We supply carrier vehicles to machine builders and system integrators, who fit them into their own assembly and warehouse lines. We need a low driverless vehicle with a touchscreen that drives under a wheelless rack, lifts it and carries it away.

1. Carry 100 kg. The racks' undersides are 280 mm above the floor, with 850 mm clear between their feet.
2. Lift those feet at least 40 mm off the floor, within 5 seconds of starting from the lowest position. A raised load must stay up without power.
3. Turn on the spot within a 1.3 m circle.
4. Travel at 1.5 m/s laden. Pull away at 0.5 m/s² up a 3 % ramp, and keep driving across 10 mm dips.
5. Run indoors for 8 hours on a charge, from 48 V at a mean 120 W.
6. Use our existing charging station, whose two brushes wipe along the vehicle's left side, 171 and 205 mm above the floor.
7. Read the floor codes that customers have already laid, which lie under the vehicle's centre when it is in place.
8. People share the aisles: stop within 1.5 m from full speed, stop on touch all round, and meet ISO 3691-4.
9. Let a person standing beside it read its state and give orders.
10. Weigh 150 kg at most when empty, because customers' service hoists are limited.
11. Let an integrator's fitter change the battery and reach the power distribution without taking the body off. A vehicle with a flat battery must still roll.
12. We expect 300 a year, at a works cost below 8,000 euros.

The maker is a sheet-metal fabricator with a small machine shop. It has no money for large press tools or moulds. The only machine table that takes a metre-long frame is a router whose spindle won't run below 6,000 rpm.

**Design reasoning**

**What the brief fixes**

The vehicle must stay well under 280 mm, yet raise its deck past 320 mm. I choose 260 mm lowered, 10 mm of it a mat on the deck, and an 80 mm stroke. I plan for 143 kg empty, so 243 kg laden. Pulling away up the ramp takes 243 × (0.5 + 9.81 × 0.03) = 193 N, plus rolling resistance.

**Decisions**

1. **Two driven wheels at mid-length, steered by their speed difference.** One steered wheel in front of a fixed rear axle needs only one traction drive. With that axle 100 mm from the end of a 1,000 mm vehicle, though, even a cut front corner swings at √(900² + 305²) = 950 mm, a 1.9 m circle. Turning about the middle, the bumper's corners sweep 586 mm, or 1.17 m across.

2. **Sprung drive wheels between four rigidly mounted casters.** With six rigid wheels, a dip would leave the drive wheels hanging. Each drive slides 15 mm up and down on two 20 mm rods. Its spring gives (122 − 78) × 8.8 = 387 N. With the drive's own weight, a wheel presses with about 475 N, and about 385 N in a 10 mm dip. At the upper stop it is about 607 N. Two such wheels carry 1,214 N of the empty vehicle's 1,403 N, so a stronger spring would soon unload the casters. The price is that payload adds no grip.

3. **Ball bushings in the slides.** The tyre stands 66 mm outside the rods and the bushings are 85 mm apart. Plain bushes with a friction of 0.15 would resist with 2 × 0.15 × 66/85 = 23 % of the wheel's force. Ball bushings leave nearly all of it on the floor.

4. **Motors laid along the vehicle.** An in-line motor and reducer, 150 + 78 mm long, would reach from the carrier's face at 230 mm to within 2 mm of the centreline. A right-angle reducer keeps each drive 122 mm away from it. That leaves the middle for the lift's belt and for a camera directly above the floor code.
   - Pull: 1.27 N m × 12 × 0.92 = 14 N m, or 224 N at each 62.5 mm wheel radius. The pair gives 448 N against the 193 N needed.
   - Speed: 1.5 m/s is 229 rpm at the wheel and 2,750 rpm at the 3,000 rpm motor.

5. **A hub that carries the wheel without the reducer.** It turns on two 6005 bearings, 46 mm apart, on a hollow spindle. The tyre's middle lies between them. A half shaft through the spindle brings only torque. Without battery power, removing the eight small screws of a wheel's drive flange lets the flange and shaft come out together, and the wheel rolls freely.

6. **Four lead screws, one motor.** A scissor with 300 mm arms and its pins 60 mm apart in height when lowered needs 1.2 kN/0.204 = 5.9 kN of horizontal push, nearly five times the weight that it lifts. Four motorised columns would need four drives kept in step, which the cost aim rules out. One belt turns four Tr20×4 screws from a 200 W motor through 10:1.
   - Force: 2π × 0.64 × 10 × 0.9 × 0.3/0.004 = 2.7 kN before belt losses, against 1.2 kN for load and carriage.
   - Speed: 300 rpm × 4 mm = 20 mm/s, so the full stroke takes 4 s.
   - At an efficiency of 0.3 the screws lock themselves; the motor also has a brake.
   - Paired angular contact bearings carry each screw, and two 20 mm guide rods take side loads.

7. **A welded frame, machined last.** The floor plate is 6 mm S355, stiffened by 55 mm high rails. Welding would pull the lift's six seats out of line, so they are faced and bored afterwards in one set-up. The fast router can't swing a large boring tool, so small end mills circle the bores.

8. **A folded shell that lifts off.** A moulded body needs the large tool that the maker can't buy. The shell is 2 mm DC01, welded and painted. Channels 40 × 22 mm frame the deck's opening. Eight bolts hold the shell to the floor plate.

9. **An aluminium deck.** At 572 × 486 × 8 mm it weighs 6 kg; steel would weigh 17 kg. A pressure-sensitive mat, 10 mm thick and 3.3 kg, is glued on top, with holes over the deck's screws.

10. **Screen, lamps and charging.** The touchscreen leans back 12° in a recess on the right side, and green windows light both sides. Two pads, with their middles 34 mm apart, meet the station's brushes. Their hatch on the left also opens onto the power board.

11. **Stopping.** The lidar looks out through a gap at the front. Bumpers with ribbon switches run round the body, apart from the wheel arches, and sensing edges run under the deck's rim. A two-channel safety relay acts on all of them. Once it has switched, the bumper yields only 5 mm, so wherever it is the only guard, speed is held to 0.07 m/s, or to 10° a second when turning.

**Making**

- Laser cutting and folding: frame plates, shell, brackets, covers. Outlines and most holes come with the cut and need no tools.
- Sawn stock: tower posts and deck pedestals.
- Milling: the suspension carriers, from 150 × 50 mm bar.
- Turning: hubs, spindles, shafts, bearing blocks and rods.
- Routing: deck, windows and charging block.
- Small tools only: the tread's mould, the dies of the bumper's two profiles and a cutting die for the suspension's rubber stops.
- Bought: motors, reducers, screws, belt, bearings, casters, battery, drives, controls, lidar, camera, screen and deck mat.

**Cables that move**

Each wheel motor's leads arch from a clamp on the carrier to a guide on the floor plate, so they roll with the suspension. Open ducts carry the long runs over the wheels. Apart from the antenna's coax and the hatch's leads, shell wiring ends at two boxes, with four plugged trunks to the frame.

**Assembly and service**

1. Weld, drill and paint the frame; face and bore the lift's seats; fit the casters.
2. Lower each complete drive over its rods; add spring and bridge, then set the preload from above.
3. Fit screws, guides, reducer and belt, then the front belt cover, the motor and the camera. The rear belt cover comes last, because the camera bracket's feet lie under it.
4. Fit the other electrics, then the carriage.
5. Wire the shell on a bench, lower it over the hubs, bolt it down and plug in its trunks.
6. Fit the hatch, slide the battery in from the rear, close its door and screw the deck on through the holes in its mat.

**Check against the brief**

| Need | Verdict |
|---|---|
| 100 kg under the rack | Met for a centred load: 260 mm high, 768 mm over the hub caps, 2.7 kN of lift against 1.2 kN. An off-centre load is to be tested, and so is driving in between the feet with the arch bumpers, at least 808 mm wide |
| Lift 40 mm in 5 s, hold without power | Met: 60 mm less what the mat gives, so over 50 mm; full stroke in 4 s, self-locking |
| 1.3 m circle | Met: 1.17 m |
| 1.5 m/s, ramp, dips | Met for motor power and travel; grip to be tested |
| 8 hours | Missed once the battery has aged: 48 V × 24 Ah = 1,152 Wh would last 9.6 h. Going to dock at 30 % charge would end the run after 6.7 h, so the vehicle goes at 15 %, after 8.2 h; with a fifth lost to age that is only 6.5 h. It must carry 32 Ah, which at that age still last 0.8 × 0.85 × 48 × 32/120 = 8.7 h. Whether such a battery fits the present one's space, and when aged still reaches the dock, is to be tested |
| Charging brushes | Met for height: pads at 171 and 205 mm. Whether the station clears the left arch's bumper, at least 40 mm outside the pads, is to be tested |
| Floor codes | Met for place: camera on the centre. Whether it reads the codes already laid, with its lens 58 mm above them, is to be tested once the buyer has given their type and size |
| Stop within 1.5 m | To be tested: 1.13 m of braking at 1 m/s², plus reaction. Down the ramp and in a dip this needs a friction of about 0.41. Some floors give only 0.4, so a way for the payload to press the drive wheels down harder must be worked out |
| Stop on touch all round | Missed at the wheel arches: the bumper has a 110 mm gap there, and the hub caps stand 14 mm beyond it with no switch. A switched bumper must bridge each arch, outside the hub cap, and must come off to free the wheel. If 20 mm deep like the rest, it leaves at most 21 of the 41 mm free beside each rack foot. A carried rack's feet stand outside all bumpers, with no switch; their guard must be worked out with the buyer. Elsewhere to be tested |
| ISO 3691-4 | Missed: this small lidar isn't rated for detecting people. A safety-rated laser scanner must replace it; its cost and the gap it needs are to be worked out. The rest of the standard is still to be checked |
| Read its state and give orders, standing | Reading is to be tested from standing height. Giving orders is missed: the screen's middle is only 171 mm above the floor, so one must crouch to touch it. A hand-held control, linked by radio, must be added |
| 150 kg | To be weighed with the changes still to come: 143 kg is estimated without them, and a third more battery may add 13.5/3 = 4.5 kg, which leaves 2.5 kg for the rest |
| Service | Met for battery, power board and rolling: four screws each for battery door and hatch; the wheels can be freed by hand. The main fuse stands beside the battery, well behind the hatch's opening; reaching it with the body on is to be tested |
| 8,000 euros | Not costed: parts and hours at 300 a year, with the changes, are to be priced before release. The aim is served by the single lift motor, the folded shell and the bought casters |

Other trade-offs: the lidar sees only about 199°, so reversing is slow. The deck's sensing edges guard lowering only. Raising can crush a hand against the rack, so the deck's mat stops the lift and lowers it again if touched in the first 15 of the 20 mm up to the rack. How hard a hand is pressed by then, above all at the mat's rim and round its holes, is to be tested.

The model below doesn't have the larger battery, the arch bumpers, the safety-rated scanner or the hand-held control yet, nor the extra grip and the guard for the rack's feet. I won't release it without them.

design.py (build123d, millimetres) builds the pieces and their assembly, and ends with product, the parts list, where each made piece names the folder of its shop programs. Its other words: bodies: what moves as one, the first standing still; joins: how the copies of a body hold; joints: a tree, each at 0 in the pose drawn; stops: copies that meet at the end of a range; couples: gears, screws, belts and cables; rolls: how it runs on the floor; springs: their two ends; cables: drawn only; order: each copy with the way it comes from, and how far; show: about six seconds of the product at work; along: threaded on before the wire is fixed; carries: the load of its use; yearly: how many are made in a year; spec: the ratings, loads, sizes and flows of such a product; drives: what moves each axis; tools: tool points with their payload. Part 1 of 5:

FILE: design.py
"""Low lifting AGV for 100 kg: two sprung drive wheels, four casters and a deck on four screws.

x points forward to the lidar, y to the left and z up, from the floor between the drive wheels.
"""

import math

from build123d import *


# Stock
SKIN, SHEET, PLATE, SLAB = 2, 4, 6, 8
SEAM = 0.1  # gap that a weld closes

# Metric screws: pitch, clearance hole, socket head. All in frame, drives, casters and lift are set with medium thread locker.
PITCH = {2.5: 0.45, 3: 0.5, 4: 0.7, 5: 0.8, 6: 1, 8: 1.25, 10: 1.5}
CLEAR = {2.5: 2.9, 3: 3.4, 4: 4.5, 5: 5.5, 6: 6.6, 8: 9}
HEAD = {2.5: 4.5, 3: 5.5, 4: 7, 5: 8.5, 6: 10, 8: 13}
SUNK_HEAD = 2.24  # ISO 10642, in diameters
CLINCH, CLINCH_SHANK = {3: (4.2, 6.3, 1.5), 4: (5.4, 7.9, 2)}, 0.9  # self-clinching nuts: hole, body, height
LEAD_IN = 0.5
TAP_M6, TAP_M8, RETAINER_TAP, CAP_TAP, HALF_SHAFT_TAP = 15, 15, 9, 6.5, 12  # depths of blind threads
KEY, KEY_LENGTH, KEY_DEPTH, KEY_RISE = 5, 16, 3, 2.3  # DIN 6885, in shaft and hub
HEAVY_WASHER, WASHER_M4 = (6.4, 17, 3), (4.3, 9, 0.8)  # DIN 7349; ISO 7089

# Shell
LENGTH, WIDTH, HEIGHT, CORNER = 960, 700, 250, 53
END, SIDE, WALL_TOP = LENGTH / 2, WIDTH / 2, HEIGHT - SKIN
CLEARANCE = 39
END_FACE = WIDTH - 2 * CORNER - 3  # between the corners of the side walls
GAP_X, SHELF_Z, BROW_Z, LIDAR_NOTCH = 362, 177, 233, 96
ARCH_D, SLOT_WIDTH, SLOT_TOP = 80, 20, 147
RECESS_X, RECESS_WIDTH, RECESS_BOTTOM, RECESS_TOP, RECESS_LEAN = 160, 184, 109, 231, 12
RECESS_FOOT = RECESS_BOTTOM - 3
SCREEN, SCREEN_BODY, SCREEN_GLASS, SCREEN_MASK, SCREEN_UP = (143, 90, 6), (131, 78, 30), (112, 68), 4, 66
GASKET, GASKET_FREE = 1, 1.5
WINDOW_X, WINDOW_Z, WINDOW, WINDOW_SCREWS = -215, 201, (252, 51), 274
WINDOW_PANE = (WINDOW[0] - 0.6, WINDOW[1] - 0.6)
WINDOW_FLANGE = (292, 63, 4)
POCKET, POCKET_DEPTH, POCKET_Y, POCKET_Z = (160, 50), 14, 181, 138
POCKET_INNER, POCKET_OUTER, POCKET_PEG = -22, 39, 18
PANEL_HOLE, PANEL_THREAD = 22.5, 22  # IEC 60947-5-1
REAR_POCKET_Y = 207
DOOR, DOOR_OPENING, DOOR_Z, DOOR_SCREWS = (240, 172), (208, 160), 149, (224, 130)
TOP_RIB_X, TOP_RIB_Y, TOP_RIB, RIB_NOTCH = 305, 262, (40, 22), (14, 9)  # a frame round the deck's opening
LUG, LUG_XS, LUG_Y = (36, 30), (-380, -135, 135, 380), 327
SPEAKER_AT, SPEAKER_SCREWS, GRILLE_PITCH = (-220, 120), 56, 10
ANTENNA_AT, ANTENNA = (215, 215), (48, 12)  # proud of the rear wall, and within the bumper when that is pressed home
ISOLATOR_AT, ISOLATOR_Y, ISOLATOR_HOLE = (-292, 90), 338, 26  # it stands on the frame; only its knob passes the left wall
ISOLATOR_BRACKET, ISOLATOR_BRACKET_SCREWS = (56, 34, 70), [(-18, -20), (18, -20)]  # width, foot, height
ISOLATOR_NECK, KNOB, KNOB_SQUARE, KNOB_GAP, KNOB_SCREW_SEAT = 7, (40, 4, 13), (8, 5), 1.5, 9
HATCH_AT, HATCH, HATCH_OPENING, HATCH_SCREWS = (222, 150), (264, 160), (232, 136), (248, 120)  # in the left wall
CHARGER_AT, CHARGE_SOCKET_AT = (0, 38), (-93, -40)  # on the hatch
CHARGE_BLOCK, CHARGE_SCREWS, CHARGE_OPENING = (170, 66, 12), [(-45, 0), (45, 0)], (30, 50)
CHARGE_RAMP, CHARGE_RAMP_ANGLE = 8, 30  # lifts the station's brushes onto the pads
CHARGE_PAD, CHARGE_PAD_PITCH, CHARGE_BLOCK_RADIUS = (120, 16, 4), 34, 5
CHARGE_SEAT = (CHARGE_PAD[0] + 0.4, CHARGE_PAD[1] + 0.4, CHARGE_PAD[2])
PAD_NUT, PAD_LUG, PAD_LUG_OFFSET, PAD_LUG_LENGTH = 3.2, 0.8, 8, 16
PAD_NUT_SLOT, PAD_NUT_SUNK = (14, 7.2), 3.5  # holds the flats of the nut that clamps a pad to its screw, metal on metal
HARNESS_BOX, HARNESS_AT, HARNESS_PLATE = (96, 44, 26), (-198, 200), (120, 66)  # under each top rib
BULKHEAD_X, BULKHEAD_TAB, BULKHEAD_D, BULKHEAD_ENDS = 69, 22, 6.35, (-14, 8)  # SMA, 1/4-36, beside the rear box

# Deck
DECK, DECK_RADIUS, DECK_GAP = (572, 486), 52, 1.5
DECK_UNDER = HEIGHT - SLAB
DECK_FRONT_XS, DECK_FRONT_YS = (107, 237), (192, 226)
DECK_REAR_XS, DECK_REAR_Y = (-208, -176), 174
TRIP_STRIP, TRIP_INSET, TRIP_JOINT = (7, 14), 0.5, -100
TRIP_LOOP_X, TRIP_LOOP_YS, TRIP_LEAD, CLIP_HEIGHT = 262, (-135, -104), 3, 2.5
TRIP_SOCKET, TRIP_SOCKET_SCREWS, TRIP_SOCKET_LEAD, TRIP_PLUG, DECK_TAP = (12, 16, 12), (19, 4), 11, (10, 24), 4.5  # M8 connector under the deck's front edge
DECK_MAT, MAT_INSET, MAT_HOLE = 10, 1, 14  # on the deck, with holes over its screws
MAT_STUB, MAT_STUB_AT = (10, 18), (TRIP_LOOP_X, -200)  # takes the mat's lead down through the deck

# Bumper
BUMPER_Z, BUMPER_HEIGHT, BUMPER_DEPTH, BUMPER_START = 53, 16, 20, 55
DOVETAIL_ROOT, DOVETAIL_TIP, DOVETAIL_DEPTH = 8, 10, 4
CHAMBER_OUT, CHAMBER, RIBBON = 15, (4, 8), (3, 7)  # the ribbon switch slides in with 0.5 a side
CUSHION_OUT, CUSHION = 8.5, (6, 12)  # the hollow behind it gives 5 more once it has switched
RIBBON_START, RIBBON_END, RIBBON_LEAD_X, RIBBON_LEAD, RIBBON_LINK = 77, 4, 82, 3, 2
SIDE_RAIL_X, SIDE_RAIL_LENGTH, END_RAIL_LENGTH = 258, 324, 570
SIDE_RAIL_SCREWS, END_RAIL_SCREWS = (-150, 0, 150), (-261, -87, 87, 261)
BUMPER_LEAD_HOLE = 5.5

# Frame
BED = CLEARANCE + PLATE
FLOOR_INSET = 4
SEAT_Z, SEAT_ROOM, BORE_STOCK = BED - 0.5, 2, 1  # the lift's six seats are faced and bored after welding
LIFTING_THREADS = [(-250, 135), (56, 205)]  # M8 on each side, for eye bolts through the deck's opening
RAIL_Y, RAIL_REAR, RAIL_TOP, TIE_HEIGHT = 104, -470, 100, 25
POST, POST_X, POST_TOP, BRIDGE_END = (12, 30), 84, 214, 9
TRAY_TOP, TRAY_REAR, TRAY_LIP = 72, -472, 24
BATTERY, BATTERY_X = (278, 206, 150), -313
DOOR_BUFFER = 30  # the door presses it in by 2, with about 100 N
STRAP_X, STRAP_WIDTH, STRAP_HEIGHT = -265, 40, TRAY_TOP + BATTERY[2] + 2 - RAIL_TOP
CAMERA_OPENING = 50
COVER_REAR, COVER_SPLIT, COVER_FRONT, COVER_WIDTH, COVER_ROOM = -170, 205, 305, 226, 3
COVER_SCREW_XS, COVER_NOTCH = (-100, 100, 225, 290), (84, 108)
COVER_TIE_X, COVER_TIES = 60, (24, 90)  # slots for the ties of the right wheel's leads
DUCT, DUCT_Z, DUCT_SPACER, DUCT_REAR, DUCT_FRONT, TIE_PITCH, TIE_SPAN = (34, 25), 150, 8, -400, 92, 90, 12
CROSS_DUCT_X, CROSS_DUCT_LENGTH, CROSS_DUCT_SCREWS = 339, 220, (-95, 95)

# Casters
CASTER_WHEEL_D, CASTER_WHEEL_WIDTH, CASTER_TRACK, CASTER_TRAIL = 75, 20, 32, 28
CASTER_PLATE, CASTER_SCREWS, CASTER_OPENING = (80, 92), (60, 72), 148
FRONT_CASTER = (392, 105)
REAR_CASTER = (-375, 210)
FRONT_BRACKET_X, FRONT_BRACKET_END, FRONT_BRACKET_WIDTH = 306, 450, 310
REAR_BRACKET_Y, REAR_BRACKET_WIDTH = 296, 90

# Wheel and hub: places along the axle count from the middle of the vehicle
WHEEL_D, RIM_D, WHEEL_WIDTH, WHEEL_IN = 125, 110, 56, 284
AXLE_Z, WHEEL_OUT = WHEEL_D / 2, WHEEL_IN + WHEEL_WIDTH
WHEEL_PCD, WHEEL_SCREW_SUNK = 96, 8
RIM_RIB_D, RIM_RIB, RIM_RIB_ZS = 113, 6, (10, 25, 40)  # knurled; they key the tread
HUB_IN, HUB_OUT, HUB_D = 276, 359, 78
NECK_D, NECK_IN, NECK_OUT, HUB_BORE = 48, 345, 353, 40  # the neck rises inside the arch
FLANGE_D, FLANGE_THICK, FLANGE_PCD = 78, 10, 71
FLANGE_SPIGOT, FLANGE_BORE, FLANGE_FLOOR = 20, 17, 15
CAP_D, CAP_THICK, CAP_PCD, CAP_IN = 65, 4, 57, 380
CAP_RECESS, CAP_SPIGOT = 30, 1.5
HUB_BEARING, HUB_BEARING_SPAN = (25, 47, 12), 46  # 6005
HUB_BEARING_END = HUB_IN + HUB_BEARING_SPAN + HUB_BEARING[2]
RETAINER_D, RETAINER_THICK, RETAINER_PCD, SEAL = 76, 5, 61, (30, 40, 4)
SPINDLE_FLANGE_D, SPINDLE_FLANGE_THICK, SPINDLE_SPIGOT, SPINDLE_BORE, SPINDLE_END = 66, 8, 6, 21, 338
CIRCLIP, CIRCLIP_GROOVE = (23.9, 30, 1.2), 1.3  # DIN 471
HALF_SHAFT_D, HALF_SHAFT_IN, HALF_SHAFT_SEAT, OUTPUT_BORE, SHAFT_KEY_LENGTH = 20, 192, 38, 16, 32
OUTPUT_PROUD, HALF_SHAFT_FLOAT = 2, 1  # the half shaft's step stands clear of the reducer's output, so that side thrust stays in the hub's bearings
GUARD_HALF, GUARD_KNEE, GUARD_TOP, GUARD_FOOT, GUARD_WIDTH, GUARD_Y = 69, 105, 146, 24, 70, 305
GUARD_SCREWS = (168, 46)

# Suspension
SPRING_TRAVEL = 15
CARRIER_IN, CARRIER_THICK, CARRIER_LOBE, CARRIER_FILLET = 230, 32, 33, 8.5
CARRIER_BOTTOM, SADDLE_Z, COLUMN = 64, 98, 40  # a square column on each rod, and the spring on the saddle between them
CARRIER_OUT, COLUMN_PROUD = CARRIER_IN + CARRIER_THICK, (COLUMN - CARRIER_THICK) / 2
ROD_D, ROD_X, ROD_Y = 20, 55, CARRIER_IN + CARRIER_THICK / 2
ROD_SPIGOT, ROD_SLOT = (12, 5), (13.4, 12.2)  # the front rod stands in a reamed hole, the rear one in a slot along x
REBOUND_RING = (ROD_D + 0.4, 30, CARRIER_BOTTOM - SPRING_TRAVEL - BED)  # under and over each column
CARRIER_TOP = POST_TOP - SPRING_TRAVEL - REBOUND_RING[2] - SKIN
BUSH, BUSH_LIP, BUSH_LIP_BORE = (ROD_D, 32, 42), 2, 22  # LM20UU, one at each end of a column
BUSH_ZS = (CARRIER_BOTTOM + BUSH_LIP, CARRIER_TOP - BUSH[2])
BUSH_CAP_SCREWS, CARRIER_TAP = [(-14.5, -14.5), (14.5, 14.5)], 7.5
SPRING_D, SPRING_WIRE, SPRING_COILS, SPRING_FITTED, SPRING_FREE = 42, 4.5, 9, 78, 122
SPRING_SEAT_SPIGOT, SPRING_SEAT_FLANGE, SPRING_PILOT = (12, 4), 3, (32, 6)
SPRING_BOTTOM = SADDLE_Z + SPRING_SEAT_FLANGE
SPRING_TOP = SPRING_BOTTOM + SPRING_FITTED
PRELOAD_SCREW, PRELOAD_SOCKET, PRELOAD_LOCK_NUT = (10, 45), (10.3, 4), (16, 5)

# 60 mm servo motors and right-angle planetary reducers
SERVO, SERVO_PILOT, SERVO_PCD, SERVO_SHAFT, SERVO_SHAFT_LENGTH, SERVO_FLANGE = 60, 50, 70, 14, 30, 7
DRIVE_MOTOR_LENGTH, LIFT_MOTOR_LENGTH = 150, 120
REDUCER_PILOT, REDUCER_PCD, REDUCER_REACH = 40, 52, 52
DRIVE_REDUCER_DEPTH, LIFT_REDUCER_DEPTH = 78, 70  # from the face to the motor's axis
DRIVE_RATIO, LIFT_RATIO = 12, 10
MOTOR_Y = CARRIER_IN - DRIVE_REDUCER_DEPTH

# Lift
STROKE = 80
SCREW_X, SCREW_Y, SCREW_D, SCREW_LEAD, SCREW_TOP = 135, 68, 20, 4, 238
SCREW_BEARING = (15, 32, 18)  # a pair of 7002 back to back
SCREW_BEARING_Z, SCREW_TAIL_D = 49, 12
SCREW_LOCK_NUT = (SCREW_TAIL_D, 21, 7.6)  # GUK 12
BLOCK_D, BLOCK_SPIGOT, BLOCK_PCD, BLOCK_LIP_BORE, SPIGOT_DEPTH = 57, 36, 48, 28, 3
BEARING_CAP_THICK, BEARING_CAP_SPIGOT, BEARING_CAP_PCD, BEARING_CAP_TAP = 4, 1.7, 44, 10
BEARING_CAP_GAP = 0.2  # under the flange, so that the cap seats on the outer rings alone
SCREW_BEARING_TOP = SCREW_BEARING_Z + SCREW_BEARING[2]
BEARING_CAP_Z = SCREW_BEARING_TOP + BEARING_CAP_SPIGOT
BLOCK_TOP = BEARING_CAP_Z - BEARING_CAP_GAP
PULLEY_TEETH, PULLEY_D, PULLEY_FLANGE_D, PULLEY_LENGTH = 30, 46.6, 52, 31  # HTD 5M
PULLEY_SHIM = (15, 21, 5)
PULLEY_Z = SCREW_BEARING_TOP + PULLEY_SHIM[2]
BELT_LENGTH, BELT_WIDTH, BELT_BACK, BELT_Z = 1150, 15, 1.8, 84
IDLER_D, IDLER_WIDTH, IDLER_SLEEVE, PILLAR_D = 32, 18, 20, 36
BELT_IN, BELT_OUT = PULLEY_D / 2, PULLEY_D / 2 + BELT_BACK
IDLER_X, IDLER_Y, IDLER_Z = SCREW_X + BELT_OUT + IDLER_D / 2, BELT_OUT + IDLER_D / 2, BELT_Z - IDLER_SLEEVE / 2
LIFT_MOTOR_X = 247  # where the belt is taut
MOTOR_BRACKET_TOP, MOTOR_BRACKET_HALF, MOTOR_BRACKET_FOOT, MOTOR_BRACKET_WIDTH = 109, 42, 36, 70
MOTOR_BRACKET_SCREWS, TENSION_TRAVEL = (40, 140), 10
NUT_D, NUT_LENGTH, NUT_FLANGE_D, NUT_FLANGE, NUT_PCD = 32, 30, 54, 10, 43
NUT_FLOAT = 0.8  # over the size of nut and screws, so that each nut is set to its screw
GUIDE_Y, GUIDE_D, GUIDE_SUNK = 60, 20, 45
BUSHING_LENGTH, BUSHING_FLANGE = 42, 8  # LMF20UU, with the flange of the nuts
FOOT_D, FOOT_SPIGOT, FOOT_PCD = 50, 24, 39
STOP_WASHER = (30, 6)
PEDESTAL, PEDESTAL_WALL, PEDESTAL_RADIUS = (60, 100), 5, 7.5
FRONT_PEDESTAL_Y, FRONT_PEDESTAL_MARGIN, REAR_PEDESTAL_MARGIN = 204, 7.5, 12  # all four stand inside the trip strips
CARRIAGE_TOP = DECK_UNDER - PEDESTAL[1]
CARRIAGE_Z = CARRIAGE_TOP - SLAB
FOOT_TOP = CARRIAGE_TOP + BUSHING_FLANGE - BUSHING_LENGTH
GUIDE_TOP = CARRIAGE_TOP + BUSHING_FLANGE + STROKE
CARRIAGE_MIDDLE, CARRIAGE_WINDOW, CARRIAGE_WINDOW_X = (332, 220), (62, 90), 68
CARRIAGE_BAR, CARRIAGE_BAR_X, CARRIAGE_ARM, CARRIAGE_ARM_X = (108, 480), 150, (122, 104), -170
SENSOR_Y, SENSOR_GAP, SENSOR_D, SENSOR_LENGTH, SENSOR_BRACKET_X, SENSOR_BRACKET, SENSOR_BRACKET_BEND = -140, 2, 12, 45, 222, (40, 44), 10

# Electrics
LIDAR_X, LIDAR_BASE, LIDAR_Z, LIDAR_HEAD, LIDAR_SCREWS = 420, (68, 68, 35), 150, (50, 18), 48
LIDAR_BRACKET_HALF, LIDAR_BRACKET_FOOT, LIDAR_BRACKET_WIDTH, LIDAR_BRACKET_SCREWS = 36, 22, 56, (36, 100)
LIDAR_COVER, LIDAR_COVER_X, LIDAR_COVER_POST = (130, 180), 409, 60
CAMERA, CAMERA_TOP, CAMERA_SCREWS = (44, 44, 40), 110, 30
CAMERA_BRACKET_HALF, CAMERA_BRACKET_FOOT, CAMERA_BRACKET_WIDTH, CAMERA_BRACKET_SCREWS = 32, 22, 48, (92, 28)
PANEL, PANEL_X, PANEL_Y, PANEL_SCREWS = (200, 192), 199, 215, (182, 174)
PANEL_TOP = BED + SHEET
EAR, EAR_REACH = 2.5, 12  # the mounting flanges of bought units
AMPLIFIER, AMPLIFIER_X, AMPLIFIER_YS = (104, 34, 76), 185, (138, 175, 212)
CONTACTOR, CONTACTOR_AT = (44, 44, 58), (375, 276)
RESISTOR, RESISTOR_AT = (90, 36, 20), (410, 210)
FUSE_HOLDER, FUSE_HOLDER_AT = (56, 30, 28), (-200, 240)
COMPUTER, COMPUTER_AT = (130, 100, 45), (-205, -258)
DIN_RAIL, DIN_RAIL_Y, DIN_RAIL_SCREWS = (214, 35, 7.5), -210, (-85, 0, 85)  # EN 60715
CONVERTER, RADIO, SAFETY_RELAY, PLC = (36, 90, 56), (22, 90, 60), (45, 90, 68), (88, 90, 66)
CONVERTER_X, RADIO_X, SAFETY_RELAY_X, PLC_X = 120, 150, 184.5, 252
END_CLAMP, END_CLAMP_SCREW = (8, 44, 6), 3
END_CLAMP_XS = (CONVERTER_X - (CONVERTER[0] + END_CLAMP[0]) / 2, PLC_X + (PLC[0] + END_CLAMP[0]) / 2)
BOARD = 1.6
LAMP_BOARD, LAMP_SPACER = (290, 36), 20
POWER_BOARD, POWER_BOARD_X, POWER_BOARD_Z, BOARD_SPACER = (170, 110), 214, 140, 10  # upright behind the hatch
POWER_BOARD_SCREWS = [(x, y) for x in (-80, 0, 80) for y in (-50, 50)]
BOARD_BRACKET_Y, BOARD_BRACKET_FOOT, BOARD_BRACKET_SCREWS = 252, 28, [(-60, 270), (60, 270)]
POWER_TERMINALS = {"lift": (-60, -1), "left": (-38, -1), "right": (-16, -1), "converter": (-55, 1), "sense": (-22, 1), "pads": (24, 1), "socket": (58, 1)}  # place, and lower or upper edge
POWER_STUDS = {"switched": (-74, 36), "contactor": (-74, 20), "minus": (74, -30), "drives": (-49, -5)}  # M5; plus and minus at opposite ends
TERMINAL_IN, TERMINAL_PITCH, STUD_HEIGHT, BOARD_PLUG_HEIGHT = 8, 5.08, 10, 22
LAMP_PLUG = (110, -10)
PLUG, PLUG_LENGTH = 11, 8
LOOP_XS, LOOP_Z, LOOP_LEG = (55, 65), 146, 12  # the wheel motors' leads arch over from a clamp on the rear column to a guide on the floor plate
LEAD_OFFSET, LEAD_HOLE, LEAD_GUIDE_XS, LEAD_GUIDE_WIDTH = 10, 10, (40, 75), 44
LEAD_CLAMP_LEG, LEAD_CLAMP_SCREWS, LEAD_CLAMP_SCREW_Z = 26, (-15.5, 15.5), 128
WHEEL_LEADS = (7, 6)  # phases with brake, and encoder

X, Y, Z = Vector(1, 0, 0), Vector(0, 1, 0), Vector(0, 0, 1)
UP = (Align.CENTER, Align.CENTER, Align.MIN)
DOWN = (Align.CENTER, Align.CENTER, Align.MAX)
FLIP = Rot(180, 0, 0)


# ---------------------------------------------------------------- patterns and features

def grid(pitch, x=0, y=0):
    """The corners of a rectangle (or of a square of that side) about x, y."""
    a, b = pitch if isinstance(pitch, tuple) else (pitch, pitch)
    return [(x + i * a / 2, y + j * b / 2) for i in (-1, 1) for j in (-1, 1)]


def circle(pcd, count, start=0, x=0, y=0):
    turns = [math.radians(start + 360 * k / count) for k in range(count)]
    return [(x + pcd / 2 * math.cos(t), y + pcd / 2 * math.sin(t)) for t in turns]


def on(z, points):
    """Places on a face that looks up."""
    return [Pos(x, y, z) for x, y in points]


def under(z, points):
    """Places on a face that looks down."""
    return [Pos(x, y, z) * FLIP for x, y in points]


def facing(origin, out, x_dir):
    return Plane(origin=origin, z_dir=out, x_dir=x_dir).location


def holes(places, d, depth=None):
    with Locations(*places):
        Hole(d / 2, depth)


def tapped_holes(places, d, depth):
    """Blind threads, drilled three pitches deeper."""
    with Locations(*places):
        Cylinder(d / 2, depth, align=DOWN, mode=Mode.SUBTRACT)
        Cylinder((d - PITCH[d]) / 2, depth + 3 * PITCH[d], align=DOWN, mode=Mode.SUBTRACT)


def sunk_holes(places, d, depth):
    with Locations(*places):
        CounterSinkHole(CLEAR[d] / 2, SUNK_HEAD * d / 2, depth, counter_sink_angle=90)


def bent_section(corners, thickness, radius=None):
    """A folded strip, bent at radius or at one thickness; the metal lies to the left of the line through corners."""
    radius = radius or thickness
    near = [Vector(*corner) for corner in corners]
    ways = [(b - a).normalized() for a, b in zip(near, near[1:])]
    lefts = [Z.cross(way) for way in ways]
    mitres = [lefts[0], *((a + b) / (1 + a.dot(b)) for a, b in zip(lefts, lefts[1:])), lefts[-1]]
    far = [point + mitre * thickness for point, mitre in zip(near, mitres)]
    with BuildSketch() as section:
        Polygon(*near, *reversed(far), align=None)
        for k in range(1, len(near) - 1):
            outer, inner = (near[k], far[k]) if ways[k - 1].cross(ways[k]).Z > 0 else (far[k], near[k])
            fillet(section.vertices().sort_by_distance(outer)[0], radius + thickness)
            fillet(section.vertices().sort_by_distance(inner)[0], radius)
    return section.sketch


def hat_section(half, height, foot, thickness):
    """A bridge on two feet; half and height are measured inside."""
    return bent_section([(-half - foot, 0), (-half, 0), (-half, height), (half, height), (half, 0), (half + foot, 0)], thickness)


def chamfered(corners):
    """(radius, z) points of a turned section, from corners (diameter, z) or (diameter, z, chamfer)."""
    points, sharp = [], [Vector(corner[0] / 2, corner[1]) for corner in corners]
    for k, corner in enumerate(corners):
        neighbours = (sharp[k - 1], sharp[(k + 1) % len(sharp)])
        points += [sharp[k] + (n - sharp[k]).normalized() * corner[2] for n in neighbours] if len(corner) > 2 else [sharp[k]]
    return [(p.X, p.Y) for p in points]


def turned(corners):
    with BuildSketch() as section:
        Polygon(*chamfered(corners), align=None)
    return Plane.XZ * section.sketch


def ring_section(bore, outside, length, edge=LEAD_IN):
    return [(bore, 0, edge), (outside, 0, edge), (outside, length, edge), (bore, length, edge)]


def plan(inset=0, radius=0):
    """The vehicle's outline with its four cut corners."""
    with BuildSketch() as outline:
        Rectangle(LENGTH - 2 * inset, WIDTH - 2 * inset)
        chamfer(outline.vertices(), CORNER - inset * (2 - math.sqrt(2)))
        if radius:
            fillet(outline.vertices(), radius)
    return outline.sketch


def keyseat(shaft_d, z, length=KEY_LENGTH):
    """Cuts a closed keyseat into the +x side of a shaft."""
    with BuildSketch() as seat:
        SlotOverall(length, KEY)
    extrude(facing((shaft_d / 2 - KEY_DEPTH, 0, z), X, Z) * seat.sketch, KEY, mode=Mode.SUBTRACT)


def keyway(bore, z, length):
    """Cuts a keyway into the +x side of a bore."""
    with Locations((0, 0, z)):
        Box(bore / 2 + KEY_RISE, KEY, length, align=(Align.MIN, Align.CENTER, Align.MIN), mode=Mode.SUBTRACT)


def plugs(ports):
    """Adds a keyed plug at each (place, way out)."""
    with Locations(*[Plane(origin=at, z_dir=out).location for at, out in ports]):
        Box(PLUG, PLUG, PLUG_LENGTH, align=UP)


# ---------------------------------------------------------------- places that several pieces share

AXLES = [Pos(0, 0, AXLE_Z) * Rot(0, 0, turn) * Rot(90, 0, 0) for turn in (0, 180)]  # right, left: z points outward, y up
SIDE_FACES = [facing((0, -SIDE, 0), -Y, X), facing((0, SIDE, 0), Y, -X)]  # right, left: z points outward, y up
REAR_FACE = facing((-END, 0, 0), -X, -Y)
WINDOWS = [SIDE_FACES[0] * Pos(WINDOW_X, WINDOW_Z), SIDE_FACES[1] * Pos(-WINDOW_X, WINDOW_Z)]
WINDOW_HOLES = [(-WINDOW_SCREWS / 2, 0), (WINDOW_SCREWS / 2, 0)]
SPEAKER, HATCH_PLACE = [SIDE_FACES[1] * Pos(-x, z) for x, z in (SPEAKER_AT, HATCH_AT)]
CHARGER, CHARGE_SOCKET = [HATCH_PLACE * Pos(x, y, SKIN) for x, y in (CHARGER_AT, CHARGE_SOCKET_AT)]
ISOLATOR = facing((ISOLATOR_AT[0], ISOLATOR_Y, ISOLATOR_AT[1]), Y, -X)
ISOLATOR_BRACKET_HOLES = [(ISOLATOR_AT[0] + x, ISOLATOR_Y + y) for x, y in ISOLATOR_BRACKET_SCREWS]
ANTENNA_SEAT = REAR_FACE * Pos(*ANTENNA_AT)
HARNESS_SEATS = [facing((end * (TOP_RIB_X - SKIN), *HARNESS_AT), -X * end, -Y * end) for end in (1, -1)]  # front, rear: z points to the middle, y up
CHARGE_PADS = [(0, CHARGE_PAD_PITCH / 2), (0, -CHARGE_PAD_PITCH / 2)]  # plus above minus
POCKETS = [facing((end * (END - SKIN), side * y, POCKET_Z), X * end, Y * side) for end, y in ((1, POCKET_Y), (-1, REAR_POCKET_Y)) for side in (-1, 1)]
INNER_SEATS = [pocket * Pos(POCKET_INNER, 0, -POCKET_DEPTH) for pocket in POCKETS]
OUTER_SEATS = [pocket * Pos(POCKET_OUTER, 0, -POCKET_DEPTH) for pocket in POCKETS]
SCREEN_SEAT = Pos(RECESS_X, -SIDE + SKIN, RECESS_FOOT) * Rot(90 - RECESS_LEAN, 0, 0) * Pos(0, SCREEN_UP)
SCREEN_CLAMPS = [Pos(x, side * SCREEN_BODY[1] / 2, -SCREEN_BODY[2]) * Rot(0, 0, 90 * side) for x in (-40, 40) for side in (-1, 1)]
DECK_FRONT_SCREWS = [(x, side * y) for side in (-1, 1) for x in DECK_FRONT_XS for y in DECK_FRONT_YS]
DECK_REAR_SCREWS = [(x, side * DECK_REAR_Y) for side in (-1, 1) for x in DECK_REAR_XS]
LUGS = [(x, side * LUG_Y) for side in (-1, 1) for x in LUG_XS]
SIDE_RAILS = [face * Pos(x, BUMPER_Z) for face in SIDE_FACES for x in (-SIDE_RAIL_X, SIDE_RAIL_X)]
END_RAILS = [facing((end * END, 0, BUMPER_Z), X * end, Y * end) for end in (1, -1)]
QUARTERS = [(end, side) for end in (1, -1) for side in (-1, 1)]
CORNER_BUMPERS = [facing((end * (END - CORNER / 2), side * (SIDE - CORNER / 2), BUMPER_Z), X * end + Y * side, X * end - Y * side) for end, side in QUARTERS]
RIBBON_LEAD_SEATS = [SIDE_FACES[1] * Pos(-end * RIBBON_LEAD_X, BUMPER_Z) for end in (1, -1)]
SIDE_RAIL_HOLES = [rail * Pos(x, 0) for rail in SIDE_RAILS for x in SIDE_RAIL_SCREWS]
END_RAIL_HOLES = [rail * Pos(x, 0) for rail in END_RAILS for x in END_RAIL_SCREWS]
CASTERS = [(x, side * y) for x, y in (FRONT_CASTER, REAR_CASTER) for side in (-1, 1)]
RODS = [(x, side * ROD_Y) for side in (-1, 1) for x in (-ROD_X, ROD_X)]
POSTS = [(x, side * ROD_Y) for side in (-1, 1) for x in (-POST_X, POST_X)]
SPRING_AXES = [(0, side * ROD_Y) for side in (-1, 1)]
LEAD_SEATS = list(zip(LOOP_XS, (-LEAD_OFFSET, LEAD_OFFSET)))  # on the lead guide, from its motor's axis
LEAD_GUIDE_HOLES = [(x, side * MOTOR_Y + y) for side in (-1, 1) for x, y in LEAD_SEATS]
TRIP_SOCKET_AT = (TRIP_LOOP_X, TRIP_LOOP_YS[0] - TRIP_PLUG[1])
TRIP_SOCKET_HOLES = [(end * TRIP_SOCKET_SCREWS[0] / 2, TRIP_SOCKET_SCREWS[1]) for end in (-1, 1)]
TRIP_SOCKET_PLACE = Pos(*TRIP_SOCKET_AT, DECK_UNDER) * FLIP
DUCT_Y, DUCT_SCREW_Z = ROD_Y + POST[1] / 2 + DUCT_SPACER + DUCT[0] / 2, DUCT_Z + 14
DUCT_SEATS = [facing((x, y + math.copysign(POST[1] / 2, y), DUCT_SCREW_Z), Y * y, X) for x, y in POSTS]
CROSS_DUCT_HOLES = [(CROSS_DUCT_X, y) for y in CROSS_DUCT_SCREWS]
COVER_HOLES = [(x, side * (RAIL_Y + PLATE / 2)) for x in COVER_SCREW_XS for side in (-1, 1)]
GUARD_HOLES = [point for side in (-1, 1) for point in grid(GUARD_SCREWS, 0, side * GUARD_Y)]
LIFT_SCREWS = grid((2 * SCREW_X, 2 * SCREW_Y))
GUIDES = [(0, -GUIDE_Y), (0, GUIDE_Y)]
IDLERS = [(IDLER_X, -IDLER_Y), (IDLER_X, IDLER_Y)]
BLOCK_HOLES = [point for x, y in LIFT_SCREWS for point in circle(BLOCK_PCD, 4, 45, x, y)]
BEARING_CAP_HOLES = circle(BEARING_CAP_PCD, 4)
FOOT_HOLES = [point for x, y in GUIDES for point in circle(FOOT_PCD, 4, 45, x, y)]
NUT_HOLES = [point for x, y in LIFT_SCREWS for point in circle(NUT_PCD, 4, 45, x, y)]
BUSHING_HOLES = [point for x, y in GUIDES for point in circle(NUT_PCD, 4, 45, x, y)]
MOTOR_BRACKET_HOLES = grid(MOTOR_BRACKET_SCREWS, LIFT_MOTOR_X)
REDUCER_HOLES, SERVO_HOLES = circle(REDUCER_PCD, 4, 45), circle(SERVO_PCD, 4, 45)
WHEEL_HOLES, CAP_HOLES = circle(WHEEL_PCD, 6, 90), circle(CAP_PCD, 6, 90)
FLANGE_HOLES, RETAINER_HOLES = circle(FLANGE_PCD, 8, 22.5), circle(RETAINER_PCD, 4, 45)
DRIVE_REDUCERS = [AXLES[0] * Pos(0, 0, CARRIER_IN) * Rot(0, 0, 180), AXLES[1] * Pos(0, 0, CARRIER_IN)]
DRIVE_MOTORS = [facing((-REDUCER_REACH, side * MOTOR_Y, AXLE_Z), X, Y) for side in (-1, 1)]
LIFT_REDUCER = facing((LIFT_MOTOR_X, 0, MOTOR_BRACKET_TOP), -Z, Y)
LIFT_MOTOR = facing((LIFT_MOTOR_X, REDUCER_REACH, MOTOR_BRACKET_TOP + LIFT_REDUCER_DEPTH), -Y, -Z)
SENSOR_ZS = [CARRIAGE_Z + SLAB / 2, CARRIAGE_Z + SLAB / 2 + STROKE]
SENSOR_BRACKET_HOLES = [(SENSOR_BRACKET_X + x, SENSOR_Y) for x in (22, 36)]
PANEL_HOLES = [point for side in (-1, 1) for point in grid(PANEL_SCREWS, PANEL_X, side * PANEL_Y)]
BOARD_BRACKET_HOLES = [(POWER_BOARD_X + x, y) for x, y in BOARD_BRACKET_SCREWS]
LIFT_SEATS = [(LIFT_SCREWS, BLOCK_D + SEAT_ROOM, BLOCK_SPIGOT), (GUIDES, FOOT_D + SEAT_ROOM, FOOT_SPIGOT)]  # places, face, bore


def ears(size, x=0, y=0):
    """The two screws of a bought unit with a flange at each end."""
    return [(x + end * (size[0] + EAR_REACH) / 2, y) for end in (-1, 1)]


AMPLIFIER_HOLES = [point for y in AMPLIFIER_YS for point in ears(AMPLIFIER, AMPLIFIER_X, y)]
DIN_RAIL_HOLES = [(PANEL_X + x, DIN_RAIL_Y) for x in DIN_RAIL_SCREWS]
FLOOR_UNIT_HOLES = ears(COMPUTER, *COMPUTER_AT) + ears(FUSE_HOLDER, *FUSE_HOLDER_AT) + ears(RESISTOR, *RESISTOR_AT)

# Plugs of the bought units, as (place, way out)
CLAMP_SCREW = 6
PANEL_DEVICE_DEPTH, ISOLATOR_DEPTH, SPEAKER_DEPTH = 34, 36, 24
SCREEN_PORTS = [((0, 0, -SCREEN_BODY[2]), -Z)]
LIDAR_PORTS = [((-LIDAR_BASE[0] / 2, y, 10), -X) for y in (-12, 12)]
CAMERA_PORTS = [((0, 0, SKIN + 1 + PLUG / 2), -X)]
PANEL_DEVICE_PORTS = [((0, 0, -PANEL_DEVICE_DEPTH), -Z)]
ISOLATOR_PORTS = [((-20, 0, -SKIN - ISOLATOR_DEPTH / 2), -X), ((0, 0, -SKIN - ISOLATOR_DEPTH), -Z)]  # in, out
SPEAKER_PORTS = [((0, 0, -SKIN - SPEAKER_DEPTH), -Z)]
SENSOR_PORTS = [((0, 0, -SENSOR_LENGTH), -Z)]
BATTERY_DATA = (-70, 41)
BATTERY_PORTS = ([((-BATTERY[0] / 2 - 12, 72, BATTERY[2] - 24 + z), Y) for z in (-7, 7)]  # plus, minus
                 + [((-BATTERY[0] / 2 - 12, BATTERY_DATA[0] - 10, BATTERY_DATA[1]), -Y)])  # CAN
DRIVE_MOTOR_PORTS = [((x, SERVO / 2 + PLUG / 2, z), Z) for x, z in ((-LEAD_OFFSET, -52), (LEAD_OFFSET, 12 - DRIVE_MOTOR_LENGTH))]  # power with brake, and encoder
LIFT_MOTOR_PORTS = [((0, SERVO / 2, z), Y) for z in (-52, 12 - LIFT_MOTOR_LENGTH)]


def side_ports(size, way, across, height):
    """A row of plugs on the side of a box that faces way."""
    reach = abs(way.dot(Vector(*size))) / 2
    return [(tuple(way * reach + Z.cross(way) * u + Z * height), way) for u in across]


AMPLIFIER_PORTS = (side_ports(AMPLIFIER, -X, (-9, 9), 56)  # motor, encoder
                   + [side_ports(AMPLIFIER, X, (u,), z)[0] for u, z in ((-9, 16), (9, 16), (-9, 41), (9, 66), (-9, 66))])  # supply, resistor, CAN in and out, safety
CONTACTOR_PORTS = [((x, 0, CONTACTOR[2]), Z) for x in (-11, 11)] + side_ports(CONTACTOR, -Y, (0,), 46)  # out, in, coil
RESISTOR_PORTS = [((-35, -9, RESISTOR[2]), Z)]
HARNESS_PORTS = [port for z in (6.5, 18.5) for port in side_ports(HARNESS_BOX, -Y, (-32, -16, 0, 16, 32), z)]
TRUNK_PORTS = [((x, 0, HARNESS_BOX[2]), Z) for x in (-20, 0, 20)]
FUSE_HOLDER_PORTS = [((x, 0, FUSE_HOLDER[2]), Z) for x in (-18, 18)]
COMPUTER_PORTS = [((x, -25, COMPUTER[2]), Z) for x in (-44, -22, 0, 22, 44)]
CONVERTER_PORTS = [port for z in (12, 29, 46) for port in side_ports(CONVERTER, -Y, (-9, 9), z)][:5]
RADIO_PORTS = [port for z in (12, 29, 46) for port in side_ports(RADIO, -Y, (0,), z)]
SAFETY_RELAY_PORTS = [port for z in (12, 28, 44, 60) for port in side_ports(SAFETY_RELAY, -Y, (-14, 0, 14), z)][:11]
PLC_PORTS = [port for z in (24, 54) for port in side_ports(PLC, X, (-30, -10, 10, 30), z)] + [((-28, -37, PLC[2]), Z)]


# ---------------------------------------------------------------- shell

def side_wall(turn):
    """What the right (0) and the left (1) wall share: both corners, lidar gap, arch, slot and window."""
    face, side = SIDE_FACES[turn], (-1, 1)[turn]
    corners = [(-END, SIDE - CORNER), (CORNER - END, SIDE), (END - CORNER, SIDE), (END, SIDE - CORNER)]
    with BuildPart() as wall:
        extrude(Pos(0, 0, CLEARANCE) * bent_section([(-side * x, side * y) for x, y in corners], SKIN), WALL_TOP - CLEARANCE, dir=Z)
        with Locations((GAP_X, 0, SHELF_Z)):
            Box(LENGTH, LENGTH, BROW_Z - SHELF_Z, align=(Align.MIN, Align.CENTER, Align.MIN), mode=Mode.SUBTRACT)
        with BuildSketch(Plane(face)):
            with Locations((0, AXLE_Z)):
                Circle(ARCH_D / 2)
                Rectangle(ARCH_D, AXLE_Z, align=(Align.CENTER, Align.MAX))
                SlotOverall(2 * (SLOT_TOP - AXLE_Z), SLOT_WIDTH, rotation=90)
        with BuildSketch(Plane(WINDOWS[turn])):
            SlotOverall(*WINDOW)
        extrude(amount=-SKIN, mode=Mode.SUBTRACT)
        holes([WINDOWS[turn] * Pos(x, y) for x, y in WINDOW_HOLES], CLEAR[3], SKIN)
        holes([hole for hole in SIDE_RAIL_HOLES if hole.position.Y * side > 0], CLINCH[3][0], SKIN)
    return wall.part


def make_right_wall():
    with BuildPart() as wall:
        add(side_wall(0))
        with BuildSketch(Plane(SIDE_FACES[0])):
            with Locations((RECESS_X, RECESS_BOTTOM)):
                Rectangle(RECESS_WIDTH, RECESS_TOP - RECESS_BOTTOM, align=(Align.CENTER, Align.MIN))
        extrude(amount=-SKIN, mode=Mode.SUBTRACT)
    return wall.part


def make_left_wall():
    """With the hatch's opening, the speaker, the isolator's knob and the bumpers' leads"""
    grille = [(0, 0), *circle(2 * GRILLE_PITCH, 6), *circle(4 * GRILLE_PITCH, 12)]
    with BuildPart() as wall:
        add(side_wall(1))
        with BuildSketch(Plane(HATCH_PLACE)):
            RectangleRounded(*HATCH_OPENING, 3)
        extrude(amount=-SKIN, mode=Mode.SUBTRACT)
        holes([HATCH_PLACE * Pos(x, y) for x, y in grid(HATCH_SCREWS)], CLINCH[4][0], SKIN)
        holes([SPEAKER * Pos(x, y) for x, y in grille + grid(SPEAKER_SCREWS)], CLEAR[4], SKIN)
        holes(RIBBON_LEAD_SEATS, BUMPER_LEAD_HOLE, SKIN)
        holes([ISOLATOR * Pos(0, 0, SIDE - ISOLATOR_Y)], ISOLATOR_HOLE, SKIN)
    return wall.part


def make_service_hatch():
    """Carries the charging pads and socket, and covers the power board"""
    with BuildPart() as hatch:
        with BuildSketch():
            RectangleRounded(*HATCH, 8)
            with Locations(CHARGER_AT):
                RectangleRounded(*CHARGE_OPENING, 5, mode=Mode.SUBTRACT)
        extrude(amount=SKIN)
        holes(on(0, grid(HATCH_SCREWS)), CLEAR[4])
        holes(on(0, [(CHARGER_AT[0] + x, CHARGER_AT[1] + y) for x, y in CHARGE_SCREWS]), CLINCH[4][0])
        holes(on(0, [CHARGE_SOCKET_AT]), PANEL_HOLE)
    return hatch.part


def end_wall(top, pocket_y):
    """Lies flat, with its outside at z = 0 and y up from the floor."""
    with BuildSketch() as outline:
        with Locations((0, CLEARANCE)):
            Rectangle(END_FACE, top - CLEARANCE, align=(Align.CENTER, Align.MIN))
        with Locations((-pocket_y, POCKET_Z), (pocket_y, POCKET_Z)):
            SlotOverall(*POCKET, mode=Mode.SUBTRACT)
    return outline.sketch


def make_front_wall():
    with BuildPart() as wall:
        extrude(end_wall(SHELF_Z, POCKET_Y), -SKIN)
        holes(on(0, [(x, BUMPER_Z) for x in END_RAIL_SCREWS]), CLINCH[3][0])
    return wall.part


def make_rear_wall():
    """With the battery's opening and the antenna"""
    with BuildPart() as wall:
        extrude(end_wall(WALL_TOP, REAR_POCKET_Y), -SKIN)
        with BuildSketch():
            with Locations((0, DOOR_Z)):
                RectangleRounded(*DOOR_OPENING, 3)
        extrude(amount=-SKIN, mode=Mode.SUBTRACT)
        holes(on(0, [(x, BUMPER_Z) for x in END_RAIL_SCREWS]), CLINCH[3][0])
        holes(on(0, grid(DOOR_SCREWS, 0, DOOR_Z)), CLINCH[4][0])
        holes(on(0, [ANTENNA_AT]), PANEL_HOLE)
    return wall.part


def make_brow():
    with BuildPart() as brow:
        Box(END_FACE, WALL_TOP - BROW_Z, SKIN, align=(Align.CENTER, Align.MIN, Align.MAX))
    return brow.part


def make_top():
    with BuildPart() as top:
        with BuildSketch():
            add(plan(radius=2 * SKIN))
            RectangleRounded(DECK[0] + 2 * DECK_GAP, DECK[1] + 2 * DECK_GAP, DECK_RADIUS + DECK_GAP, mode=Mode.SUBTRACT)
        extrude(amount=SKIN)
    return top.part


def rib_section():
    """A channel, which the top closes to a box: a step of 1200 N on the top gives it under 100 MPa."""
    half, depth = TOP_RIB[0] / 2, TOP_RIB[1]
    return Plane.XZ * bent_section([(-half, 0), (-half, -depth), (half, -depth), (half, 0)], SKIN)


def make_top_rib():
    """From wall to wall, notched at both ends for the windows"""
    reach = SIDE - SKIN - SEAM
    with BuildPart() as rib:
        extrude(rib_section(), reach, both=True)
        with Locations((0, -reach, -TOP_RIB[1]), (0, reach, -TOP_RIB[1])):
            Box(TOP_RIB[0], 2 * RIB_NOTCH[0], 2 * RIB_NOTCH[1], mode=Mode.SUBTRACT)
    return rib.part


def make_side_rib():
    """Beside the deck's opening, between the top ribs"""
    with BuildPart() as rib:
        extrude(rib_section(), TOP_RIB_X - SEAM, both=True)
    return rib.part


def make_harness_plate():
    """Lapped onto a top rib; the origin is the middle of its box"""
    with BuildPart() as plate:
        with Locations((0, -HARNESS_BOX[1] / 2)):
            Box(*HARNESS_PLATE, SKIN, align=(Align.CENTER, Align.MIN, Align.MAX))
        with Locations((BULKHEAD_X, 0)):
            Box(BULKHEAD_TAB, BULKHEAD_TAB, SKIN, align=DOWN)
        holes(on(0, ears(HARNESS_BOX)), 4)
        holes([Pos(BULKHEAD_X, 0)], BULKHEAD_D + 0.25)
    return plate.part


def make_gap_roof():
    """Back wall and ceiling of the lidar gap."""
    with BuildPart() as roof:
        extrude(Plane.XZ * bent_section([(GAP_X, SHELF_Z - SKIN), (GAP_X, BROW_Z), (END, BROW_Z)], SKIN), SIDE, both=True)
        extrude(plan(SKIN + SEAM, SKIN), HEIGHT, mode=Mode.INTERSECT)
    return roof.part


def make_shelf():
    """The floor of the gap on one side of the lidar."""
    with BuildPart() as shelf:
        with BuildSketch():
            add(plan(SKIN + SEAM, SKIN))
            with Locations((GAP_X + SEAM, LIDAR_NOTCH / 2)):
                Rectangle(END, SIDE, align=Align.MIN, mode=Mode.INTERSECT)
        extrude(amount=SKIN / 2, both=True)
    return shelf.part


def recess_depth(z):
    return (z - RECESS_FOOT) * math.tan(math.radians(RECESS_LEAN))


def make_screen_panel():
    """The leaning back and the roof of the screen's recess."""
    inside = SKIN - SIDE
    corners = [(inside, RECESS_TOP), (inside + recess_depth(RECESS_TOP), RECESS_TOP), (inside, RECESS_FOOT)]
    with BuildPart() as panel:
        extrude(Plane.YZ.offset(RECESS_X) * bent_section(corners, SKIN), RECESS_WIDTH / 2, both=True)
        with BuildSketch(Plane(SCREEN_SEAT)):
            Rectangle(SCREEN_BODY[0] + 1, SCREEN_BODY[1] + 1)
        extrude(amount=-SKIN, mode=Mode.SUBTRACT)
    return panel.part

def make_screen_cheek():
    low, high, land = RECESS_FOOT - 2 * SKIN, RECESS_TOP + 3 * SKIN, 7
    with BuildPart() as cheek:
        with BuildSketch():
            Polygon((0, low), (recess_depth(low) + land, low), (recess_depth(high) + land, high), (0, high), align=None)
        extrude(amount=SKIN / 2, both=True)
    return cheek.part


def make_pocket_rim():
    with BuildPart() as rim:
        with BuildSketch():
            SlotOverall(POCKET[0] + 2 * SKIN, POCKET[1] + 2 * SKIN)
            SlotOverall(*POCKET, mode=Mode.SUBTRACT)
            Rectangle(2 * SEAM, POCKET[1], align=(Align.CENTER, Align.MAX), mode=Mode.SUBTRACT)
        extrude(amount=-POCKET_DEPTH)
    return rim.part


def make_pocket_back():
    with BuildPart() as back:
        with BuildSketch():
            SlotOverall(POCKET[0] + 4 * SKIN, POCKET[1] + 4 * SKIN)
        extrude(amount=-SKIN)
        holes([Pos(POCKET_INNER, 0), Pos(POCKET_OUTER, 0)], PANEL_HOLE)
        holes([Pos(POCKET_PEG, 0)], CLEAR[3])
    return back.part


def make_shell_lug():
    """Stands on the floor plate; its thread lies at the origin, the wall at +y"""
    with BuildPart() as lug:
        with Locations((0, SIDE - SKIN - LUG_Y)):
            Box(*LUG, PLATE, align=(Align.CENTER, Align.MAX, Align.MIN))
        holes([Pos()], 6)
    return lug.part


def make_battery_door():
    with BuildPart() as door:
        with BuildSketch():
            RectangleRounded(*DOOR, 8)
        extrude(amount=SKIN)
        holes(on(0, grid(DOOR_SCREWS)), CLEAR[4])
        holes([Pos()], CLEAR[5])
    return door.part


def make_deck():
    with BuildPart() as deck:
        with BuildSketch():
            RectangleRounded(*DECK, DECK_RADIUS)
        extrude(amount=-SLAB)
        chamfer(deck.edges().group_by(Axis.Z)[-1], LEAD_IN)
        sunk_holes(on(0, DECK_FRONT_SCREWS + DECK_REAR_SCREWS), 5, SLAB)
        holes([Pos(*MAT_STUB_AT)], MAT_STUB[0] + 1)
        tapped_holes([Pos(0, 0, -HEIGHT) * TRIP_SOCKET_PLACE * Pos(x, y) for x, y in TRIP_SOCKET_HOLES], 2.5, DECK_TAP)
    return deck.part


def make_deck_mat():
    """Lies on the deck at z = 0, and stops the lift when a hand is caught under the rack"""
    with BuildPart() as mat:
        with BuildSketch():
            RectangleRounded(DECK[0] - 2 * MAT_INSET, DECK[1] - 2 * MAT_INSET, DECK_RADIUS - MAT_INSET)
        extrude(amount=DECK_MAT)
        holes(on(0, DECK_FRONT_SCREWS + DECK_REAR_SCREWS), MAT_HOLE)
        with Locations(MAT_STUB_AT):
            Cylinder(MAT_STUB[0] / 2, MAT_STUB[1], align=DOWN)
    return mat.part


def trip_strip(start, end):
    """A hollow sensing edge under the deck's rim, between two places along x; the two meet and go right round"""
    with BuildPart() as strip:
        with BuildSketch():
            for inset, mode in ((TRIP_INSET, Mode.ADD), (TRIP_INSET + TRIP_STRIP[0], Mode.SUBTRACT)):
                RectangleRounded(DECK[0] - 2 * inset, DECK[1] - 2 * inset, DECK_RADIUS - inset, mode=mode)
            with Locations(((start + end) / 2, 0)):
                Rectangle(end - start, WIDTH, mode=Mode.INTERSECT)
        extrude(amount=-TRIP_STRIP[1])
    return strip.part


def make_window():
    """Its face, at z = 0, is flush with the wall."""
    with BuildPart() as window:
        with BuildSketch(Plane.XY.offset(-SKIN)):
            SlotOverall(*WINDOW_FLANGE[:2])
        extrude(amount=-WINDOW_FLANGE[2])
        with BuildSketch():
            SlotOverall(*WINDOW_PANE)
        extrude(amount=-SKIN)
        holes(on(0, WINDOW_HOLES), CLEAR[4])  # wide, so that the acrylic can grow
    return window.part


def make_screen():
    """Panel face at z = 0."""
    with BuildPart() as screen:
        with Locations((0, 0, GASKET)):
            Box(*SCREEN[:2], SCREEN[2] - GASKET, align=UP)
            Box(*SCREEN_BODY[:2], SCREEN_BODY[2] + GASKET, align=DOWN)
        chamfer(screen.edges().group_by(Axis.Z)[-1], 1)
        with Locations((0, 0, SCREEN[2])):
            Box(*SCREEN_GLASS, 2, align=DOWN, mode=Mode.SUBTRACT)
        chamfer(screen.faces().sort_by(Axis.Z)[-1].inner_wires()[0].edges(), 0.8)
        holes(on(SCREEN[2], [(64, y) for y in (-18, -4, 10)]), 3, 1)  # power, run and link lamps
        holes([clamp * Pos(-CLAMP_SCREW, 0) for clamp in SCREEN_CLAMPS], 3, 7)
        plugs(SCREEN_PORTS)
    return screen.part


def make_screen_gasket():
    """Drawn free; the clamps squeeze it by a third"""
    with BuildPart() as gasket:
        with BuildSketch(Plane.XY.offset(GASKET)):
            Rectangle(SCREEN[0] - 1, SCREEN[1] - 1)
            Rectangle(SCREEN_BODY[0] + 1, SCREEN_BODY[1] + 1, mode=Mode.SUBTRACT)
        extrude(amount=-GASKET_FREE)
    return gasket.part


def make_screen_glass():
    with BuildPart() as glass:
        Box(SCREEN_GLASS[0] - 2 * SCREEN_MASK, SCREEN_GLASS[1] - 2 * SCREEN_MASK, 1, align=UP)
    return glass.part


def make_screen_mask():
    with BuildPart() as mask:
        with BuildSketch():
            Rectangle(*SCREEN_GLASS)
            offset(amount=-SCREEN_MASK, mode=Mode.SUBTRACT)
        extrude(amount=1)
    return mask.part


def make_screen_clamp():
    """Screwed to the screen's back at z = 0; its leg bears on the panel"""
    with BuildPart() as clamp:
        with BuildSketch(Plane.XZ):
            Polygon((-12, 0), (-12, -3), (5, -3), (5, SCREEN_BODY[2] - SKIN), (1, SCREEN_BODY[2] - SKIN), (1, 0), align=None)
        extrude(amount=6, both=True)
        holes([Pos(-CLAMP_SCREW, 0)], CLEAR[3])
    return clamp.part


def make_lidar():
    with BuildPart() as lidar:
        Box(*LIDAR_BASE, align=UP)
        fillet(lidar.edges().filter_by(Axis.Z), 4)
        chamfer(lidar.edges().group_by(Axis.Z)[-1], 1)
        holes(on(0, grid(LIDAR_SCREWS)), 3, 8)
        plugs(LIDAR_PORTS)
    return lidar.part


def make_lidar_head():
    with BuildPart() as head:
        Cylinder(LIDAR_HEAD[0] / 2, LIDAR_HEAD[1], align=UP)
        fillet(head.edges().sort_by(Axis.Z)[-1], 1)
    return head.part


# ---------------------------------------------------------------- bumper

def dovetail(play=0):
    """Corners of the rail's section: up the wall, and out from it."""
    root, tip = DOVETAIL_ROOT / 2 + play, DOVETAIL_TIP / 2 + play
    return [(-root, 0), (root, 0), (tip, DOVETAIL_DEPTH + play), (-tip, DOVETAIL_DEPTH + play)]


def bumper_section():
    with BuildSketch() as section:
        Rectangle(BUMPER_HEIGHT, BUMPER_DEPTH - BUMPER_HEIGHT / 2, align=(Align.CENTER, Align.MIN))
        with Locations((0, BUMPER_DEPTH - BUMPER_HEIGHT / 2)):
            Circle(BUMPER_HEIGHT / 2)
        Polygon(*dovetail(0.05), align=None, mode=Mode.SUBTRACT)
        with Locations((0, CHAMBER_OUT)):
            Rectangle(CHAMBER[1], CHAMBER[0], mode=Mode.SUBTRACT)
        with Locations((0, CUSHION_OUT)):
            Rectangle(CUSHION[1], CUSHION[0], mode=Mode.SUBTRACT)
    return section.sketch


MITRE = 22.5
BUMPER_SIDE, BUMPER_CORNER, BUMPER_END = END - CORNER - BUMPER_START, CORNER * math.sqrt(2), WIDTH - 2 * CORNER
